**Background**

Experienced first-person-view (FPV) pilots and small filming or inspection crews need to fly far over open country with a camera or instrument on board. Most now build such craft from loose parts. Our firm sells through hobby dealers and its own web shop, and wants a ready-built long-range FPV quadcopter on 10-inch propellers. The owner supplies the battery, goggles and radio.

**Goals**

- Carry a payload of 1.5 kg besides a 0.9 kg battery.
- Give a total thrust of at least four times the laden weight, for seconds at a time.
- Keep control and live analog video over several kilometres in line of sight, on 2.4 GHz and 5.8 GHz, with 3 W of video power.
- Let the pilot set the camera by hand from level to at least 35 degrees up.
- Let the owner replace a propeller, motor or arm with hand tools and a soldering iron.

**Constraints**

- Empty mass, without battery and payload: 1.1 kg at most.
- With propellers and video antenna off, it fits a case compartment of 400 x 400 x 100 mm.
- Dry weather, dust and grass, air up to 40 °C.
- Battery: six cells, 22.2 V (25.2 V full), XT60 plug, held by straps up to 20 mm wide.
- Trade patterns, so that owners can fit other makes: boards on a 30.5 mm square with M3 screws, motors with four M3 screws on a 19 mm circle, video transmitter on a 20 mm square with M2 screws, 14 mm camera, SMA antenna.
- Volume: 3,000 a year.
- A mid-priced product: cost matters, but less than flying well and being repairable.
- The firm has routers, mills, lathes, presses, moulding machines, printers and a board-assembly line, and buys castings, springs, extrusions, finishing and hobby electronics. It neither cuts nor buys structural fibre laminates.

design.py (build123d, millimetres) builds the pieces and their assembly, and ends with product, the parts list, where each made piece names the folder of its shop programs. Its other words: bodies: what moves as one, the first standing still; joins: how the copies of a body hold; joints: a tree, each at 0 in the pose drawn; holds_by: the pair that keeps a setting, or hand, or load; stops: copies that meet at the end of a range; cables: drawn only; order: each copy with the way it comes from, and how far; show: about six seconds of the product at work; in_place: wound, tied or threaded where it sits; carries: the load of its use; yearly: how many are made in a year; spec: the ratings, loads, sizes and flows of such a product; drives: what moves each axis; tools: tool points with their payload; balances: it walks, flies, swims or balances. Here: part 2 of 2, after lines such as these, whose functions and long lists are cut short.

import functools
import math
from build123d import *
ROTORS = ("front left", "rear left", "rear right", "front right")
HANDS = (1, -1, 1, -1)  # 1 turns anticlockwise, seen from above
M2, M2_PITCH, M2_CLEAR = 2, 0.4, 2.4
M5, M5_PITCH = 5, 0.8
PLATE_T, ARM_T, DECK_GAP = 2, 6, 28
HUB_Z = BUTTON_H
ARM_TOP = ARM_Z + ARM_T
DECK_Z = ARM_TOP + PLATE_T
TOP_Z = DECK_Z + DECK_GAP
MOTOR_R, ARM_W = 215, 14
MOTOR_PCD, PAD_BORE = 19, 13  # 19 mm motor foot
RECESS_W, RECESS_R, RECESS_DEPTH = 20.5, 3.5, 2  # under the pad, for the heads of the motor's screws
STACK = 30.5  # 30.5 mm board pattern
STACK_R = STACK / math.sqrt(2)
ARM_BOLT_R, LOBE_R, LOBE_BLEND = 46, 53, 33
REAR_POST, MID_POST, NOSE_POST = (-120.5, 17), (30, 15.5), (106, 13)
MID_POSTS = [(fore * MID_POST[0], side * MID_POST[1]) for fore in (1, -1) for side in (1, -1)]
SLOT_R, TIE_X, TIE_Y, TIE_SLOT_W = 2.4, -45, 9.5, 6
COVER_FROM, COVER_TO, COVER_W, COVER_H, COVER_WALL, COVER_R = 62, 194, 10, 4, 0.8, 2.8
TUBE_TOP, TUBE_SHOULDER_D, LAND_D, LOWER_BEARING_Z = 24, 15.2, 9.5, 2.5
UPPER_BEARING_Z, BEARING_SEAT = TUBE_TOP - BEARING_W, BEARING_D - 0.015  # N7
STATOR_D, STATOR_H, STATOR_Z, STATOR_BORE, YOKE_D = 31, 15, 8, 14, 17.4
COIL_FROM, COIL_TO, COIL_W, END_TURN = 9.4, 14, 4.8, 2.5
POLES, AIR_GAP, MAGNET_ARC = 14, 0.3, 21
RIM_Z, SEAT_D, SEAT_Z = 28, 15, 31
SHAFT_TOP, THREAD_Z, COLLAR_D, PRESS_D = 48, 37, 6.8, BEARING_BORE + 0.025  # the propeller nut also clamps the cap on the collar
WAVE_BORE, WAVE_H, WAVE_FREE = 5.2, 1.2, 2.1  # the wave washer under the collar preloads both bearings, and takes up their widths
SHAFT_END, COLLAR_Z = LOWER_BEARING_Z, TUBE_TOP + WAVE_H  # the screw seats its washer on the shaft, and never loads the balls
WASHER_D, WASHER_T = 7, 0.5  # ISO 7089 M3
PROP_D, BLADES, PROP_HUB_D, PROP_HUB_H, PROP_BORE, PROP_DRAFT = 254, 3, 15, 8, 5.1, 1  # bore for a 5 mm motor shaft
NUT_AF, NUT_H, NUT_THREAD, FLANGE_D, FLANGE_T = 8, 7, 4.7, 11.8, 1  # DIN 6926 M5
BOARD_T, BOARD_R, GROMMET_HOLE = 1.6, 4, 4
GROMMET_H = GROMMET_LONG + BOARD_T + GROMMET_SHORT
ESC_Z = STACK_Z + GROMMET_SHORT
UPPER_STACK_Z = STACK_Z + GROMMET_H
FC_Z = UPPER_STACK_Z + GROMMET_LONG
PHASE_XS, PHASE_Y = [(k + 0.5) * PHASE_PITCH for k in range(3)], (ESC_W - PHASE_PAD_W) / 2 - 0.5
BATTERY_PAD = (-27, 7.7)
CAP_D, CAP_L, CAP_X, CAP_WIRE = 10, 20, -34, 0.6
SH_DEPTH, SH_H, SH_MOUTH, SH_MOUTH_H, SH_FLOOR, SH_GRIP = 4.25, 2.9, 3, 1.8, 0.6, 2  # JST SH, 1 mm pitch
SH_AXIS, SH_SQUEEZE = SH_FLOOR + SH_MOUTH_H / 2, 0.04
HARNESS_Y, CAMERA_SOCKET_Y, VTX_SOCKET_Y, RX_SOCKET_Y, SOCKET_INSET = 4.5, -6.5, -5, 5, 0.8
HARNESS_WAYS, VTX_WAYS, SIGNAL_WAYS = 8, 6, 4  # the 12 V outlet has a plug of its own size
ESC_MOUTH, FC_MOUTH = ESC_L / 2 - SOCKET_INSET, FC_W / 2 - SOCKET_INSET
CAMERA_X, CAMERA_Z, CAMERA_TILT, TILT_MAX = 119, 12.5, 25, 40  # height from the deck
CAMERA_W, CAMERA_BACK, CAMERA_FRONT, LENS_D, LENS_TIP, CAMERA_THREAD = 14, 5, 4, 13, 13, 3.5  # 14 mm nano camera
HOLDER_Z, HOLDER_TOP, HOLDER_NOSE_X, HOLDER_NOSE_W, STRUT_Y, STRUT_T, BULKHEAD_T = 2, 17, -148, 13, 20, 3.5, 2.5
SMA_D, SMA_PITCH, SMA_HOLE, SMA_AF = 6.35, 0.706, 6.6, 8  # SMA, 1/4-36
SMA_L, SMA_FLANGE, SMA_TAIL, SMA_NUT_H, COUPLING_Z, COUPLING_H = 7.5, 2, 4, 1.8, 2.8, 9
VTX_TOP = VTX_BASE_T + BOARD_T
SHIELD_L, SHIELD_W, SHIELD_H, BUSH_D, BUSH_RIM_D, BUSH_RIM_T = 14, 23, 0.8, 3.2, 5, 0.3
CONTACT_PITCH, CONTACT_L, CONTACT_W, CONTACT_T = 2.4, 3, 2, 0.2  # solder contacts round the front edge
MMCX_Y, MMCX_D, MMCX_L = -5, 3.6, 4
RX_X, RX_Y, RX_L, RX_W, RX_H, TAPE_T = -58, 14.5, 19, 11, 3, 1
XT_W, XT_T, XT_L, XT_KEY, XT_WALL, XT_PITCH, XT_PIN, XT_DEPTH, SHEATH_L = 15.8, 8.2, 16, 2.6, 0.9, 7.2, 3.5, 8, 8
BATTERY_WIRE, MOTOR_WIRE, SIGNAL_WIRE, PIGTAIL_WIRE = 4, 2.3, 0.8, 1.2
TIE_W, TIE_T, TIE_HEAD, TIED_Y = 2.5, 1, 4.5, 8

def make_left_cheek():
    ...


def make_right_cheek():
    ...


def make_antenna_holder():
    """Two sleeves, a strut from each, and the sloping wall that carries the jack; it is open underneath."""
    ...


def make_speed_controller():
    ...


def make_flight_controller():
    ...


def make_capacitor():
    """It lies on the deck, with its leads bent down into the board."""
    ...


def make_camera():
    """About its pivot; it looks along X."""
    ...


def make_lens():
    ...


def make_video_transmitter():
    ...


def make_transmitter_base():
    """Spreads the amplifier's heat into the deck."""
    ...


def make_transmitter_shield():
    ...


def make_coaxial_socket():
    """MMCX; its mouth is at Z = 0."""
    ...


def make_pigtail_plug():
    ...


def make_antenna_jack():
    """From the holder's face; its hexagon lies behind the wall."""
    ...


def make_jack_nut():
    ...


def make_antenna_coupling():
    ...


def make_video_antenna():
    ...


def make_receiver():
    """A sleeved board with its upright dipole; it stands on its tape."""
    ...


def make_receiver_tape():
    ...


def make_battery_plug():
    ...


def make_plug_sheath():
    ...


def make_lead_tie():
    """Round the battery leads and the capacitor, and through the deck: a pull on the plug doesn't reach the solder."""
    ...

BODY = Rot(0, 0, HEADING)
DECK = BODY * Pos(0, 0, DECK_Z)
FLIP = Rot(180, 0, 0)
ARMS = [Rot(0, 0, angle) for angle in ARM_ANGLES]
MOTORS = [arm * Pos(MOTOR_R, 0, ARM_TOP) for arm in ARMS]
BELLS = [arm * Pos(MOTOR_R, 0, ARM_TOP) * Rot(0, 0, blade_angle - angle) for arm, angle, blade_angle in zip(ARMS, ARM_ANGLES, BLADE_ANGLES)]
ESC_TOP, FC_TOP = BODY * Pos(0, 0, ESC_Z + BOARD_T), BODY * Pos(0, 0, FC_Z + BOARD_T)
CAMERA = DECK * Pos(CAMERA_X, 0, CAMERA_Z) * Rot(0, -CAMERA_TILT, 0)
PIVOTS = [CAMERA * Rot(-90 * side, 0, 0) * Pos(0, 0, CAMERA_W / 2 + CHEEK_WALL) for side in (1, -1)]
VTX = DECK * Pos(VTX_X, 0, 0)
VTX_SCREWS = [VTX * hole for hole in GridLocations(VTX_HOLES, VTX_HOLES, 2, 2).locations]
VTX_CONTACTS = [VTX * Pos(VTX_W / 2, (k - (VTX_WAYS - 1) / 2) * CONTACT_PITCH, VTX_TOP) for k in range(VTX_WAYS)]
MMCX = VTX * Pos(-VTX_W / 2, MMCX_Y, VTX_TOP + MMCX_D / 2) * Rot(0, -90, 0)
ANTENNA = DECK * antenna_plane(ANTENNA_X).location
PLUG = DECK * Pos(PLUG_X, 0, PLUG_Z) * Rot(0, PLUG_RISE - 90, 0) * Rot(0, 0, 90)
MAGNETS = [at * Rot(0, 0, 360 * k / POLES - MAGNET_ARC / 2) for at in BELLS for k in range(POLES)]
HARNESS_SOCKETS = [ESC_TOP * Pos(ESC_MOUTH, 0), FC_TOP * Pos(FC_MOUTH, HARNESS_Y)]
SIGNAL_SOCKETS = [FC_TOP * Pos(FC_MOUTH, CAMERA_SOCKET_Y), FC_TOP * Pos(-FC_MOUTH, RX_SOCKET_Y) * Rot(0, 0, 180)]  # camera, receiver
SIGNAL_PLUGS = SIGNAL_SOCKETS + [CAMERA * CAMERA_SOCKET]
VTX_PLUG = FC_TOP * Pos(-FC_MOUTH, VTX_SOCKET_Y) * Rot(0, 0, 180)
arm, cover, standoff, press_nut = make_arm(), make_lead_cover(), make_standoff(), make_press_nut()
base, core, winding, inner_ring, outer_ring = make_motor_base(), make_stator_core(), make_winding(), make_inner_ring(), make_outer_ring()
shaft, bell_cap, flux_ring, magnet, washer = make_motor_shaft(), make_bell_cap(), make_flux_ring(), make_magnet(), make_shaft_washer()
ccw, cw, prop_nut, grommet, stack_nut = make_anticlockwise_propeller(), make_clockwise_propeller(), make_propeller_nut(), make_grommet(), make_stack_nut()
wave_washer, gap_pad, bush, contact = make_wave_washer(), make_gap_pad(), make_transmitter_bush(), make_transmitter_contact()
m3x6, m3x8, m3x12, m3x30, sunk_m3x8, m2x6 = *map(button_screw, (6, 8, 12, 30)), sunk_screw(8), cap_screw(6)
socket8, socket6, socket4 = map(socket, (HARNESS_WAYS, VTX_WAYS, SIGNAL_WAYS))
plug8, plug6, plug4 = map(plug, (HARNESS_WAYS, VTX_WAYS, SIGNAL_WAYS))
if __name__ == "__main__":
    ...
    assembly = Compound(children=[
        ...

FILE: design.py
        *[BODY * Pos(x, y, TOP_Z + PLATE_T) * sunk_m3x8 for x, y in MID_POSTS],  # Flush screw
        *[at * Pos(radius, 0, DECK_Z) * press_nut for radius in (STACK_R, ARM_BOLT_R) for at in ARMS],  # Press nut
        *[at * Pos(STACK_R, 0, HUB_Z) * FLIP * m3x30 for at in ARMS],  # Stack screw
        *[at * Pos(ARM_BOLT_R, 0, HUB_Z) * FLIP * m3x12 for at in ARMS],  # Arm screw
        *[at * base for at in MOTORS],  # Motor base
        *[at * core for at in MOTORS],  # Stator core
        *[at * winding for at in MOTORS],  # Stator winding
        *[at * Pos(0, 0, z) * outer_ring for at in MOTORS for z in (LOWER_BEARING_Z, UPPER_BEARING_Z)],  # Bearing outer ring
        *[at * Pos(0, 0, z) * inner_ring for at in BELLS for z in (LOWER_BEARING_Z, UPPER_BEARING_Z)],  # Bearing inner ring
        *[at * hole * Pos(0, 0, RECESS_DEPTH - ARM_T) * FLIP * m3x8 for at in MOTORS for hole in PolarLocations(MOTOR_PCD / 2, 4, 45).locations],  # Motor screw
        *[at * shaft for at in BELLS],  # Motor shaft
        *[at * bell_cap for at in BELLS],  # Bell cap
        *[at * flux_ring for at in BELLS],  # Flux ring
        *[at * magnet for at in MAGNETS[::2]],  # Magnet
        *[at * magnet for at in MAGNETS[1::2]],  # Reversed magnet
        *[at * Pos(0, 0, TUBE_TOP) * wave_washer for at in BELLS],  # Wave washer
        *[at * Pos(0, 0, SHAFT_END - WASHER_T) * washer for at in BELLS],  # Shaft washer
        *[at * Pos(0, 0, SHAFT_END - WASHER_T) * FLIP * m3x6 for at in BELLS],  # Shaft screw
        *[at * Pos(0, 0, SEAT_Z) * ccw for at, hand in zip(BELLS, HANDS) if hand > 0],  # Anticlockwise propeller
        *[at * Pos(0, 0, SEAT_Z) * cw for at, hand in zip(BELLS, HANDS) if hand < 0],  # Clockwise propeller
        *[at * Pos(0, 0, SEAT_Z + PROP_HUB_H) * prop_nut for at in BELLS],  # Propeller nut
        BODY * Pos(0, 0, ESC_Z) * make_speed_controller(),  # Speed controller-1
        BODY * Pos(0, 0, FC_Z) * make_flight_controller(),  # Flight controller-1
        *[DECK * Pos(0, side * STACK / 2) * gap_pad for side in (1, -1)],  # Gap pad
        *[at * Pos(STACK_R, 0, UPPER_STACK_Z) * turn * grommet for turn in (FLIP, Rot(0, 0, 0)) for at in ARMS],  # Grommet
        *[at * Pos(STACK_R, 0, UPPER_STACK_Z + GROMMET_H) * stack_nut for at in ARMS],  # Stack nut
        DECK * Pos(CAP_X, 0) * make_capacitor(),  # Capacitor-1
        *[at * socket8 for at in HARNESS_SOCKETS],  # Harness socket
        *[at * plug8 for at in HARNESS_SOCKETS],  # Harness plug
        *[at * socket4 for at in SIGNAL_SOCKETS],  # Signal socket
        *[at * plug4 for at in SIGNAL_PLUGS],  # Signal plug
        VTX_PLUG * socket6,  # Transmitter socket-1
        VTX_PLUG * plug6,  # Transmitter plug-1
        DECK * Pos(*NOSE_POST) * make_left_cheek(),  # Left cheek-1
        DECK * Pos(NOSE_POST[0], -NOSE_POST[1]) * make_right_cheek(),  # Right cheek-1
        CAMERA * make_camera(),  # Camera-1
        CAMERA * make_lens(),  # Camera lens-1
        *[at * m2x6 for at in PIVOTS],  # Camera screw
        VTX * make_video_transmitter(),  # Video transmitter-1
        VTX * make_transmitter_base(),  # Transmitter base-1
        VTX * make_transmitter_shield(),  # Transmitter shield-1
        *[at * bush for at in VTX_SCREWS],  # Transmitter bush
        *[at * contact for at in VTX_CONTACTS],  # Transmitter contact
        MMCX * make_coaxial_socket(),  # Coaxial socket-1
        *[at * Pos(0, 0, -PLATE_T) * FLIP * m2x6 for at in VTX_SCREWS],  # Transmitter screw
        MMCX * make_pigtail_plug(),  # Pigtail plug-1
        DECK * Pos(REAR_POST[0], 0) * make_antenna_holder(),  # Antenna holder-1
        ANTENNA * make_antenna_jack(),  # Antenna jack-1
        ANTENNA * make_jack_nut(),  # Jack nut-1
        ANTENNA * make_antenna_coupling(),  # Antenna coupling-1
        ANTENNA * make_video_antenna(),  # Video antenna-1
        DECK * Pos(RX_X, RX_Y) * make_receiver_tape(),  # Receiver tape-1
        DECK * Pos(RX_X, RX_Y, TAPE_T) * make_receiver(),  # Receiver-1
        DECK * Pos(TIE_X, 0) * make_lead_tie(),  # Lead tie-1
        PLUG * make_battery_plug(),  # Battery plug-1
        PLUG * make_plug_sheath(),  # Plug sheath-1
    ])


# ---------------------------------------------------------------- product

def point(place, x=0, y=0, z=0):
    return [round(v, 3) for v in (place * Pos(x, y, z)).position]


def way(place, x, y, z):
    return [round(v, 5) for v in ((place * Pos(x, y, z)).position - place.position).normalized()]


def via(place, at, heading, body="frame"):
    return [body, point(place, *at), way(place, *heading)]


def copies(name, last, first=1):
    return [f"{name}-{k}" for k in range(first, last + 1)]


def share(name, each, rotor):
    """The copies of a piece that belong to one motor."""
    return copies(name, each * (rotor + 1), each * rotor + 1)


def magnets_of(rotor):
    return share("Magnet", POLES // 2, rotor) + share("Reversed magnet", POLES // 2, rotor)


def propeller_of(rotor):
    return f"{'Anticlockwise' if HANDS[rotor] > 0 else 'Clockwise'} propeller-{rotor // 2 + 1}"


def thread(male, d, pitch, start, end):
    return {"male": male, "d": d, "pitch": pitch, "from": list(start), "to": list(end)}


def motor_leads(rotor):
    """From the coils, out under the bell, through the cover, wide of the arm screw and its nut, and along the deck to the underside of the pads."""
    arm = ARMS[rotor] * Pos(0, 0, ARM_TOP)
    fore, left = (1, -1, -1, 1)[rotor], (1, 1, -1, -1)[rotor]
    flank, under, covered = fore * left, -BOARD_T - MOTOR_WIRE / 2, (COVER_H - COVER_WALL) / 2
    leads = []
    for k in range(3):
        y = flank * (1 - k) * (MOTOR_WIRE + 0.05)
        leads.append({"d": MOTOR_WIRE, "finish": "black rubber", "through": [
            via(arm, (MOTOR_R - 11.5, y, STATOR_Z - END_TURN - 0.6), (-1, 0, -0.8)),
            via(arm, (COVER_TO + 1, y, covered), (-1, 0, 0)),
            via(arm, (COVER_FROM, y, COVER_H / 2), (-1, 0, 0)),
            via(arm, (ARM_BOLT_R - 2, 1.1 * y + flank * 9, ESC_Z + BOARD_T + under - ARM_TOP + 0.5), (-1, flank * 0.1 * (2 - k), 0)),
            via(ESC_TOP, (fore * PHASE_XS[k], left * PHASE_Y, under), (-fore * 0.8, -left, 0))]})
    return leads


def battery_lead(side, finish):
    x, y = BATTERY_PAD
    return {"d": BATTERY_WIRE, "finish": finish, "through": [
        via(PLUG, (side * XT_PITCH / 2, 0, SHEATH_L - 3), (0, 0, -1)),
        via(PLUG, (side * XT_PITCH / 2, 0, -3), (0, 0, -1)),
        via(DECK, (-113, side * 4, 22.5), (1, 0, -0.7)),
        via(DECK, (-85, side * 7.5, 10.5), (1, 0, -0.1)),
        via(DECK, (TIE_X, side * TIED_Y, CAP_D - BATTERY_WIRE / 2), (1, 0, 0)),
        via(ESC_TOP, (x, side * y, BATTERY_WIRE / 2), (1, 0, -0.1))]}


def signal_wires(count, start, middle, end, end_body="frame", spare=0):
    """Wires side by side at 1 mm pitch, from one plug to the other. The spare ways stay empty."""
    wires = []
    for k in range(count - spare):
        y = k - (count - 1) / 2
        turn = 1 if way(start, 0, 1, 0)[0] > 0 else -1
        through = [via(start, (SH_GRIP, turn * y, SH_AXIS), (1, 0, 0))]
        through += [via(place, (at[0], at[1] + y, at[2]), heading) for place, at, heading in middle]
        if end:
            turn = 1 if way(end, 0, 1, 0)[0] > 0 else -1
            through.append(via(end, (SH_GRIP, turn * y, SH_AXIS), (-1, 0, 0), end_body))
        wires.append({"d": SIGNAL_WIRE, "finish": "black rubber", "through": through})
    return wires


def transmitter_wires():
    """From the plug, over the capacitor, and fanned out to the contacts, where they are soldered."""
    wires = signal_wires(VTX_WAYS, VTX_PLUG, [(DECK, (-50, -1, 13.5), (-1, 0.1, -0.1))], None)
    for wire, contact in zip(wires, VTX_CONTACTS):
        wire["through"].append(via(contact, (-CONTACT_L / 3, 0, CONTACT_T + SIGNAL_WIRE / 2), (-1, 0, -0.2)))
    return wires


def motor_joins(k):
    n = k + 1
    return [[f"Stator core-{n}", f"Motor base-{n}", "glue"], [f"Bell cap-{n}", f"Motor shaft-{n}", "press"],
            [f"Flux ring-{n}", f"Bell cap-{n}", "glue"],  # retaining compound for 180 C, on spigot and teeth
            *[[ring, f"Motor base-{n}", "press"] for ring in share("Bearing outer ring", 2, k)],
            *[[magnet, f"Flux ring-{n}", "glue"] for magnet in magnets_of(k)],
            [f"Lead cover-{n}", f"Arm-{n}", "glue"]]  # elastic polyurethane, under both feet


def put(names, direction, travel):
    return {"put": [names] if isinstance(names, str) else names, "from": list(direction), "travel": travel}


ABOVE, BELOW = (0, 0, 1), (0, 0, -1)


def motor_steps(k):
    n = k + 1
    lower, upper = zip(share("Bearing outer ring", 2, k), share("Bearing inner ring", 2, k))
    # When the magnets' glue has cured, the bell is balanced to G6.3 with putty in its skirt.
    bell = {"group": f"bell {n}", "steps": [
        {"put": [f"Bell cap-{n}"]}, put(f"Motor shaft-{n}", BELOW, 30), put(f"Flux ring-{n}", BELOW, 30),
        put(share("Magnet", POLES // 2, k), BELOW, 30), put(share("Reversed magnet", POLES // 2, k), BELOW, 30), put(f"Wave washer-{n}", BELOW, 30)]}
    return [bell, {"group": f"motor {n}", "steps": [
        {"put": [f"Motor base-{n}"]}, put(list(lower), BELOW, 15), put(list(upper), ABOVE, 15), put([f"Stator core-{n}", f"Stator winding-{n}"], ABOVE, 25),
        put(f"@bell {n}", ABOVE, 30), put(f"Shaft washer-{n}", BELOW, 10), put(f"Shaft screw-{n}", BELOW, 15)]},
        put(f"@motor {n}", ABOVE, 20), put(share("Motor screw", 4, k), BELOW, 15)]


FRAME_STOCK = "aluminium 7075-T6"
MOULDED = "PA6"  # black, impact-modified
FRAME_LOOK, MOULDED_LOOK, DARK_METAL = "#2b2b2d anodised", "#2b2927 plastic", "#1c1c1d anodised"
STATOR = "wound stator 3115, 12 teeth, 700 rpm/V, 25 V 47 A"
FPV_CAMERA = "analog FPV nano camera 14 mm, 5 V 0.6 W"
ANTENNA_UNIT = "5.8 GHz circular antenna, 180 mm, SMA plug"
PIGTAIL = "coaxial pigtail, MMCX plug to SMA bulkhead jack"
TRANSMITTER = "analog video transmitter 5.8 GHz, 3 W output, 12 V, with heat spreader"
XT60 = "XT60H battery plug with sheath, 60 A"
ROTOR_RPM, RATED_TORQUE, PEAK_TORQUE, PEAK_THRUST = 14000, 0.25, 0.6, 38
FC_SOCKETS = ["Harness socket-2", *copies("Signal socket", 2), "Transmitter socket-1"]
VTX_PARTS = ["Video transmitter-1", "Transmitter base-1", "Transmitter shield-1", "Coaxial socket-1", *copies("Transmitter bush", 4), *copies("Transmitter contact", VTX_WAYS)]
BATTERY_LOAD = 80  # N: the 0.9 kg pack at full thrust

product = {
    "name": "Long-range FPV quadcopter, 10 inch",
    "yearly": 3000,
    "balances": True,
    "pieces": {
        "Lower plate": {"folder": "lower_plate", "material": FRAME_STOCK, "finish": FRAME_LOOK},
        "Top plate": {"folder": "top_plate", "material": FRAME_STOCK, "finish": FRAME_LOOK},
        "Hub plate": {"folder": "hub_plate", "material": FRAME_STOCK, "finish": FRAME_LOOK},
        "Arm": {"folder": "arm", "material": FRAME_STOCK, "finish": FRAME_LOOK},
        "Lead cover": {"folder": "lead_cover", "material": "ASA", "finish": "#222223 plastic"},
        "Standoff": {"folder": "standoff", "material": "aluminium 6061-T6", "finish": "#4a5055 anodised"},
        "Left cheek": {"folder": "left_cheek", "material": MOULDED, "finish": MOULDED_LOOK},
        "Right cheek": {"folder": "right_cheek", "material": MOULDED, "finish": MOULDED_LOOK},
        "Antenna holder": {"folder": "antenna_holder", "material": MOULDED, "finish": MOULDED_LOOK},
        "Motor base": {"folder": "motor_base", "material": "aluminium 7075-T6", "finish": DARK_METAL},
        "Motor shaft": {"folder": "motor_shaft", "material": "stainless steel 420", "finish": "stainless steel"},
        "Bell cap": {"folder": "bell_cap", "material": "aluminium 7075-T6", "finish": DARK_METAL},
        "Flux ring": {"folder": "flux_ring", "material": "mild steel S235", "finish": "#262321 paint"},
        "Anticlockwise propeller": {"folder": "anticlockwise_propeller", "material": "PA6-GF30", "finish": "#131417 plastic"},
        "Clockwise propeller": {"folder": "clockwise_propeller", "material": "PA6-GF30", "finish": "#131417 plastic"},
        "Speed controller": {"folder": "speed_controller", "material": "FR4", "finish": "black plastic"},
        "Flight controller": {"folder": "flight_controller", "material": "FR4", "finish": "black plastic"},
        "Gap pad": {"folder": "gap_pad", "material": "silicone", "finish": "#5a5d60 rubber"},  # ceramic-filled, 3 W/mK
        "Stator core": {"bought": STATOR, "material": "steel", "finish": "#2f4a3a paint", "grams": 32},
        "Stator winding": {"bought": STATOR, "material": "copper", "finish": "copper", "grams": 24},
        "Magnet": {"bought": "arc magnet N52SH 15 x 6 x 1.2, north pole inward", "material": "steel", "finish": "nickel", "grams": 0.8},
        "Reversed magnet": {"bought": "arc magnet N52SH 15 x 6 x 1.2, south pole inward", "material": "steel", "finish": "nickel", "grams": 0.8},
        "Wave washer": {"bought": f"wave washer, three turns crest to crest, {WAVE_BORE} x {COLLAR_D}, free height {WAVE_FREE}, 8 N at {WAVE_H}",
                        "material": "stainless steel", "finish": "stainless steel", "grams": 0.05},
        "Bearing outer ring": {"bought": "BEARING 685"},
        "Bearing inner ring": {"bought": "BEARING 685"},
        "Shaft washer": {"bought": "ISO7089 M3"},
        "Shaft screw": {"bought": "ISO7380 M3x6 with thread lock", "finish": "blackened steel"},
        "Deck screw": {"bought": "ISO7380 M3x8 with thread lock", "finish": "blackened steel"},
        "Flush screw": {"bought": "ISO10642 M3x8 with thread lock", "finish": "blackened steel"},
        "Motor screw": {"bought": "ISO7380 M3x8 with thread lock", "finish": "blackened steel"},
        "Arm screw": {"bought": "ISO7380 M3x12 with thread lock", "finish": "blackened steel"},
        "Stack screw": {"bought": "ISO7380 M3x30 fully threaded, with thread lock", "finish": "blackened steel"},
        "Camera screw": {"bought": "ISO4762 M2x6 with nylon patch", "finish": "blackened steel"},
        "Transmitter screw": {"bought": "ISO4762 M2x6 with thread lock", "finish": "blackened steel"},
        "Press nut": {"bought": "CLINCH M3", "finish": "blackened steel"},
        "Stack nut": {"bought": "ISO10511 M3", "finish": "blackened steel"},
        "Propeller nut": {"bought": "flanged nylon-insert lock nut M5, DIN 6926", "material": "steel", "finish": "blackened steel", "grams": 1.8,
                          "threads": [thread(False, M5, M5_PITCH, (0, 0, 0), (0, 0, NUT_H))]},
        "Grommet": {"bought": "silicone damping grommet M3 x 6.6", "material": "silicone", "finish": "black rubber", "grams": 0.15},
        "Capacitor": {"bought": "low-ESR electrolytic capacitor 1000 uF 35 V, 10 x 20", "material": "aluminium", "finish": "black plastic", "grams": 3},
        "Harness socket": {"bought": "JST SH socket, 8 ways", "material": "PA6", "finish": "#b3a48c plastic", "grams": 0.2},
        "Harness plug": {"bought": "JST SH plug, 8 ways", "material": "PA6", "finish": "#b3a48c plastic", "grams": 0.1},
        "Signal socket": {"bought": "JST SH socket, 4 ways", "material": "PA6", "finish": "#b3a48c plastic", "grams": 0.1},
        "Signal plug": {"bought": "JST SH plug, 4 ways", "material": "PA6", "finish": "#b3a48c plastic", "grams": 0.1},
        "Transmitter socket": {"bought": "JST SH socket, 6 ways", "material": "PA6", "finish": "#b3a48c plastic", "grams": 0.15},
        "Transmitter plug": {"bought": "JST SH plug, 6 ways", "material": "PA6", "finish": "#b3a48c plastic", "grams": 0.1},
        "Camera": {"bought": FPV_CAMERA, "material": "ABS", "finish": "black plastic", "grams": 4.5,
                   "threads": [thread(False, M2, M2_PITCH, (0, side * CAMERA_W / 2, 0), (0, side * (CAMERA_W / 2 - CAMERA_THREAD), 0)) for side in (1, -1)]},
        "Camera lens": {"bought": FPV_CAMERA, "material": "glass", "finish": "#8f9ac4 plastic", "grams": 0.2},
        "Video transmitter": {"bought": TRANSMITTER, "material": "FR4", "finish": "#2a2a28 plastic", "grams": 2.5},
        "Transmitter base": {"bought": TRANSMITTER, "material": "aluminium", "finish": "#303030 anodised", "grams": 2.6},
        "Transmitter shield": {"bought": TRANSMITTER, "material": "aluminium", "finish": "#303030 anodised", "grams": 0.7},
        "Transmitter bush": {"bought": TRANSMITTER, "material": "brass", "finish": "brass", "grams": 0.2,
                             "threads": [thread(False, M2, M2_PITCH, (0, 0, 0), (0, 0, VTX_TOP + BUSH_RIM_T))]},
        "Transmitter contact": {"bought": TRANSMITTER, "material": "brass", "finish": "brass"},  # gilded
        "Coaxial socket": {"bought": TRANSMITTER, "material": "brass", "finish": "brass", "grams": 0.4},
        "Pigtail plug": {"bought": "MMCX plug of the " + PIGTAIL, "material": "brass", "finish": "brass", "grams": 0.5},
        "Antenna jack": {"bought": PIGTAIL, "material": "brass", "finish": "brass", "grams": 3,
                         "threads": [thread(True, SMA_D, SMA_PITCH, (0, 0, SMA_L), (0, 0, -BULKHEAD_T))]},
        "Jack nut": {"bought": "SMA bulkhead nut 1/4-36", "material": "brass", "finish": "brass", "grams": 0.4,
                     "threads": [thread(False, SMA_D, SMA_PITCH, (0, 0, 0), (0, 0, SMA_NUT_H))]},
        "Antenna coupling": {"bought": ANTENNA_UNIT, "material": "brass", "finish": "brass", "grams": 3,
                             "threads": [thread(False, SMA_D, SMA_PITCH, (0, 0, COUPLING_Z), (0, 0, SMA_L))]},
        "Video antenna": {"bought": ANTENNA_UNIT, "material": "PC", "finish": "#464b4e plastic", "grams": 11},
        "Receiver": {"bought": "2.4 GHz control receiver with dipole, 5 V 0.5 W", "material": "FR4", "finish": "black plastic", "grams": 2},
        "Receiver tape": {"bought": "double-sided foam tape pad 17 x 9 x 1", "material": "foam", "finish": "black rubber", "grams": 0.1},
        "Lead tie": {"bought": "cable tie 2.5 x 100, cut to length", "material": "PA6", "finish": "black plastic", "grams": 0.2},
        "Battery plug": {"bought": XT60, "material": "PA6", "finish": "#dcb27c plastic", "grams": 4},
        "Plug sheath": {"bought": XT60, "material": "PA6", "finish": "#91989d plastic", "grams": 1},
    },
    "bodies": {
        "frame": ["Lower plate-1"],
        **{f"{name} rotor": [*(f"{piece}-{k + 1}" for piece in ("Motor shaft", "Bell cap", "Flux ring", "Wave washer", "Shaft washer", "Shaft screw", "Propeller nut")),
                             propeller_of(k), *magnets_of(k), *share("Bearing inner ring", 2, k)] for k, name in enumerate(ROTORS)},
        "camera": ["Camera-1", "Camera lens-1", *copies("Camera screw", 2), "Signal plug-3"],
    },
    "joins": [
        *[join for k in range(4) for join in motor_joins(k)],
        *[[nut, "Lower plate-1", "press"] for nut in copies("Press nut", 8)],  # clinched by their serrated shanks
        *[[sleeve, f"Standoff-{n}", "press"] for n, sleeve in enumerate(("Left cheek-1", "Right cheek-1", "Antenna holder-1", "Antenna holder-1"), 1)],
        *[[name, "Speed controller-1", "solder"] for name in ("Capacitor-1", "Harness socket-1")],
        *[[name, "Flight controller-1", "solder"] for name in FC_SOCKETS],
        # The plugs are pushed in by hand, and stay by the friction of their keys
        *[[a, b, "press"] for a, b in zip(copies("Harness plug", 2), copies("Harness socket", 2))],
        *[[a, b, "press"] for a, b in zip(copies("Signal plug", 3), [*copies("Signal socket", 2), "Camera-1"])],
        ["Transmitter plug-1", "Transmitter socket-1", "press"],
        ["Pigtail plug-1", "Coaxial socket-1", "press"],  # an MMCX plug snaps in by its spring ring
        ["Lead tie-1", "Lower plate-1", "tie"],
        ["Receiver tape-1", "Lower plate-1", "glue"], ["Receiver-1", "Receiver tape-1", "glue"],
    ],
    "joints": [
        *[{"name": name, "type": "hinge", "on": "frame", "moves": f"{name} rotor", "at": point(at, z=STATOR_Z), "axis": [0, 0, 1]} for name, at in zip(ROTORS, MOTORS)],
        {"name": "camera tilt", "type": "hinge", "on": "frame", "moves": "camera", "at": point(CAMERA), "axis": way(BODY, 0, -1, 0),
         "range": [-CAMERA_TILT, TILT_MAX - CAMERA_TILT], "holds_by": ["Camera-1", "Left cheek-1"]},
    ],
    "stops": [{"joint": "camera tilt", "at": tilt - CAMERA_TILT, "between": ["Camera-1", "Left cheek-1"]} for tilt in (0, TILT_MAX)],
    "drives": [{"joint": name, "by": [f"Stator core-{k + 1}", f"Flux ring-{k + 1}"], "rated": RATED_TORQUE, "peak": PEAK_TORQUE, "speed": 6 * ROTOR_RPM, "brake": False}
               for k, name in enumerate(ROTORS)],
    "tools": [{"on": "Hub plate-1", "at": [0, 0, HUB_Z], "payload_kg": 1.5}],  # strapped on by the pilot, as the battery is
    # Supply rails:
    #   battery, 22.2 V (25.2 V full), 60 A lasting: pilot's six-cell pack > XT60 > 12 AWG leads > shunt > four bridges
    #     the shunt reads 12.5 mV an ampere, to 250 A; this path has no fuse, as is usual in flight
    #   battery through a 1.5 A fuse on the speed controller > harness > flight controller
    #   10 V 0.6 A and 3.3 V 0.1 A, on the speed controller: its gate drivers and its four processors
    #   12 V, on the flight controller: video transmitter, 0.85 A on two contacts of 1 A
    #   5 V 1 A, on the flight controller: camera, receiver, and the 3.3 V regulator for processor, gyro, barometer and text overlay
    # Each motor: one three-phase bridge of the speed controller, by three 18 AWG leads; it has no brake, and back-EMF stands for an encoder.
    #   0.0136 N m an ampere: 18 A lasting, 44 A peak. Its own back-EMF holds it there: full throttle on 25.2 V settles at 14,500 rpm, 0.59 N m and 43 A.
    #   A bridge's MOSFETs (40 V, 2.5 mOhm hot) lose 1.6 W at 18 A and 10 W at 44 A, which the gap pads lead into the deck.
    #   The rail has two clamp diodes, and ceramics at every half bridge.
    # Stack harness, eight wires: battery, ground, current, telemetry and four throttle signals.
    # Camera: 5 V, ground, video. Transmitter: 12 V and ground twice, video, control. Receiver: 5 V, ground and a serial pair.
    # There is no stop button: the radio's arming switch or loss of the link stops the motors, and the XT60 isolates the craft.
    "cables": [
        battery_lead(-1, "#b01818 plastic"), battery_lead(1, "black rubber"),
        *[lead for k in range(4) for lead in motor_leads(k)],
        *signal_wires(HARNESS_WAYS, HARNESS_SOCKETS[0], [(ESC_TOP, (ESC_MOUTH + SH_GRIP + (FC_Z - ESC_Z) / 2, HARNESS_Y / 2, SH_AXIS + (FC_Z - ESC_Z) / 2), (0, 0.6, 1))],
                      HARNESS_SOCKETS[1]),
        *signal_wires(SIGNAL_WAYS, SIGNAL_SOCKETS[0], [(DECK, (36, CAMERA_SOCKET_Y, 13.5), (1, 0, -0.1)), (DECK, (97, 0, 8.5), (1, 0, -0.1))], SIGNAL_PLUGS[2], "camera", spare=1),
        *transmitter_wires(),
        *signal_wires(SIGNAL_WAYS, SIGNAL_SOCKETS[1], [(DECK, (-38, 7, 14), (-1, 0.4, 0)), (DECK, (-52, 12.5, 11), (-1, 0.1, -0.5)),
                                                       (DECK, (RX_X - 6, 12.5, TAPE_T + RX_H + SIGNAL_WIRE / 2), (-1, 0, -0.2))], None),
        {"d": PIGTAIL_WIRE, "finish": "#55524e plastic", "through": [
            via(MMCX, (0, 0, MMCX_L), (0, 0, 1)), via(DECK, (-118, -3, 4), (-1, 0.3, -0.3)), via(ANTENNA, (0, 0, -BULKHEAD_T - SMA_FLANGE - SMA_TAIL), (0, 0, 1))]},
    ],
    "order": [
        {"put": ["Lower plate-1"]},
        put(copies("Press nut", 8), ABOVE, 10),
        put(copies("Standoff", 8), ABOVE, 10), put(copies("Deck screw", 8), BELOW, 15),
        put(VTX_PARTS, ABOVE, 35), put(copies("Transmitter screw", 4), BELOW, 15),
        *[put(name, BELOW, 15) for name in copies("Arm", 4)], put("Hub plate-1", BELOW, 15),
        put(copies("Arm screw", 4), BELOW, 20), put(copies("Stack screw", 4), BELOW, 35),
        *[step for k in range(4) for step in motor_steps(k)],
        put(copies("Lead cover", 4), ABOVE, 10),
        {"group": "speed controller", "steps": [{"put": ["Speed controller-1"]}, put("Harness socket-1", ABOVE, 10),
                                                put("Capacitor-1", ABOVE, 15), put(copies("Grommet", 4), ABOVE, 10)]},
        put(copies("Gap pad", 2), ABOVE, 30), put("@speed controller", ABOVE, 35),
        {"group": "flight controller", "steps": [{"put": ["Flight controller-1"]}, put(FC_SOCKETS, ABOVE, 10), put(copies("Grommet", 8, 5), ABOVE, 10)]},
        put("@flight controller", ABOVE, 30), put(copies("Stack nut", 4), ABOVE, 15),
        put("Receiver tape-1", ABOVE, 30), put("Receiver-1", ABOVE, 30),
        *[put(name, way(at, 1, 0, 0), 6) for name, at in zip(copies("Harness plug", 2) + copies("Signal plug", 2) + ["Transmitter plug-1"], HARNESS_SOCKETS + SIGNAL_SOCKETS + [VTX_PLUG])],
        {"group": "antenna holder", "steps": [{"put": ["Antenna holder-1"]}, put("Antenna jack-1", way(ANTENNA, 0, 0, -1), 25), put("Jack nut-1", way(ANTENNA, 0, 0, 1), 15)]},
        put("@antenna holder", ABOVE, 35), put("Pigtail plug-1", way(BODY, -1, 0, 0), 6),
        put(["Left cheek-1", "Right cheek-1"], ABOVE, 35),
        {"group": "camera", "steps": [{"put": ["Camera-1", "Camera lens-1"]}, put("Signal plug-3", way(CAMERA, -1, 0, 0), 6)]},
        put("@camera", way(CAMERA, 1, 0, 0), 30),
        *[put(name, way(at, 0, 0, 1), 12) for name, at in zip(copies("Camera screw", 2), PIVOTS)],
        {"put": ["Battery plug-1", "Plug sheath-1"], "from": way(PLUG, 0, 0, 1), "travel": 20}, {"put": ["Lead tie-1"], "in_place": "tied"},
        put("Top plate-1", ABOVE, 35), put(copies("Flush screw", 4), ABOVE, 15), put(copies("Deck screw", 12, 9), ABOVE, 15),
        put(["Antenna coupling-1", "Video antenna-1"], way(ANTENNA, 0, 0, 1), 15),
        # Each propeller is balanced on a mandrel, and its nut is tightened to 1.5 N m.
        put([propeller_of(k) for k in range(4)], ABOVE, 25), put(copies("Propeller nut", 4), ABOVE, 15),
    ],
    "show": [
        {"move": {"camera tilt": TILT_MAX - CAMERA_TILT}, "seconds": 1},
        {"move": {name: 360 * hand for name, hand in zip(ROTORS, HANDS)}, "seconds": 1.5},
        {"move": {name: 2160 * hand for name, hand in zip(ROTORS, HANDS)}, "seconds": 3, "steady": True},
        {"move": {"camera tilt": 0}, "seconds": 0.5},
    ],
    "carries": [{"on": ["Top plate-1"], "newtons": BATTERY_LOAD}],
    "spec": {"grams": 875,
             "volts": 22.2,
             "loads": [{"on": f"Motor base-{n}", "newtons": PEAK_THRUST, "way": list(ABOVE)} for n in range(1, 5)],
             "mates": [["Lower plate-1", f"holes {STACK}"], ["Arm-1", f"PCD {MOTOR_PCD}"]]},
}
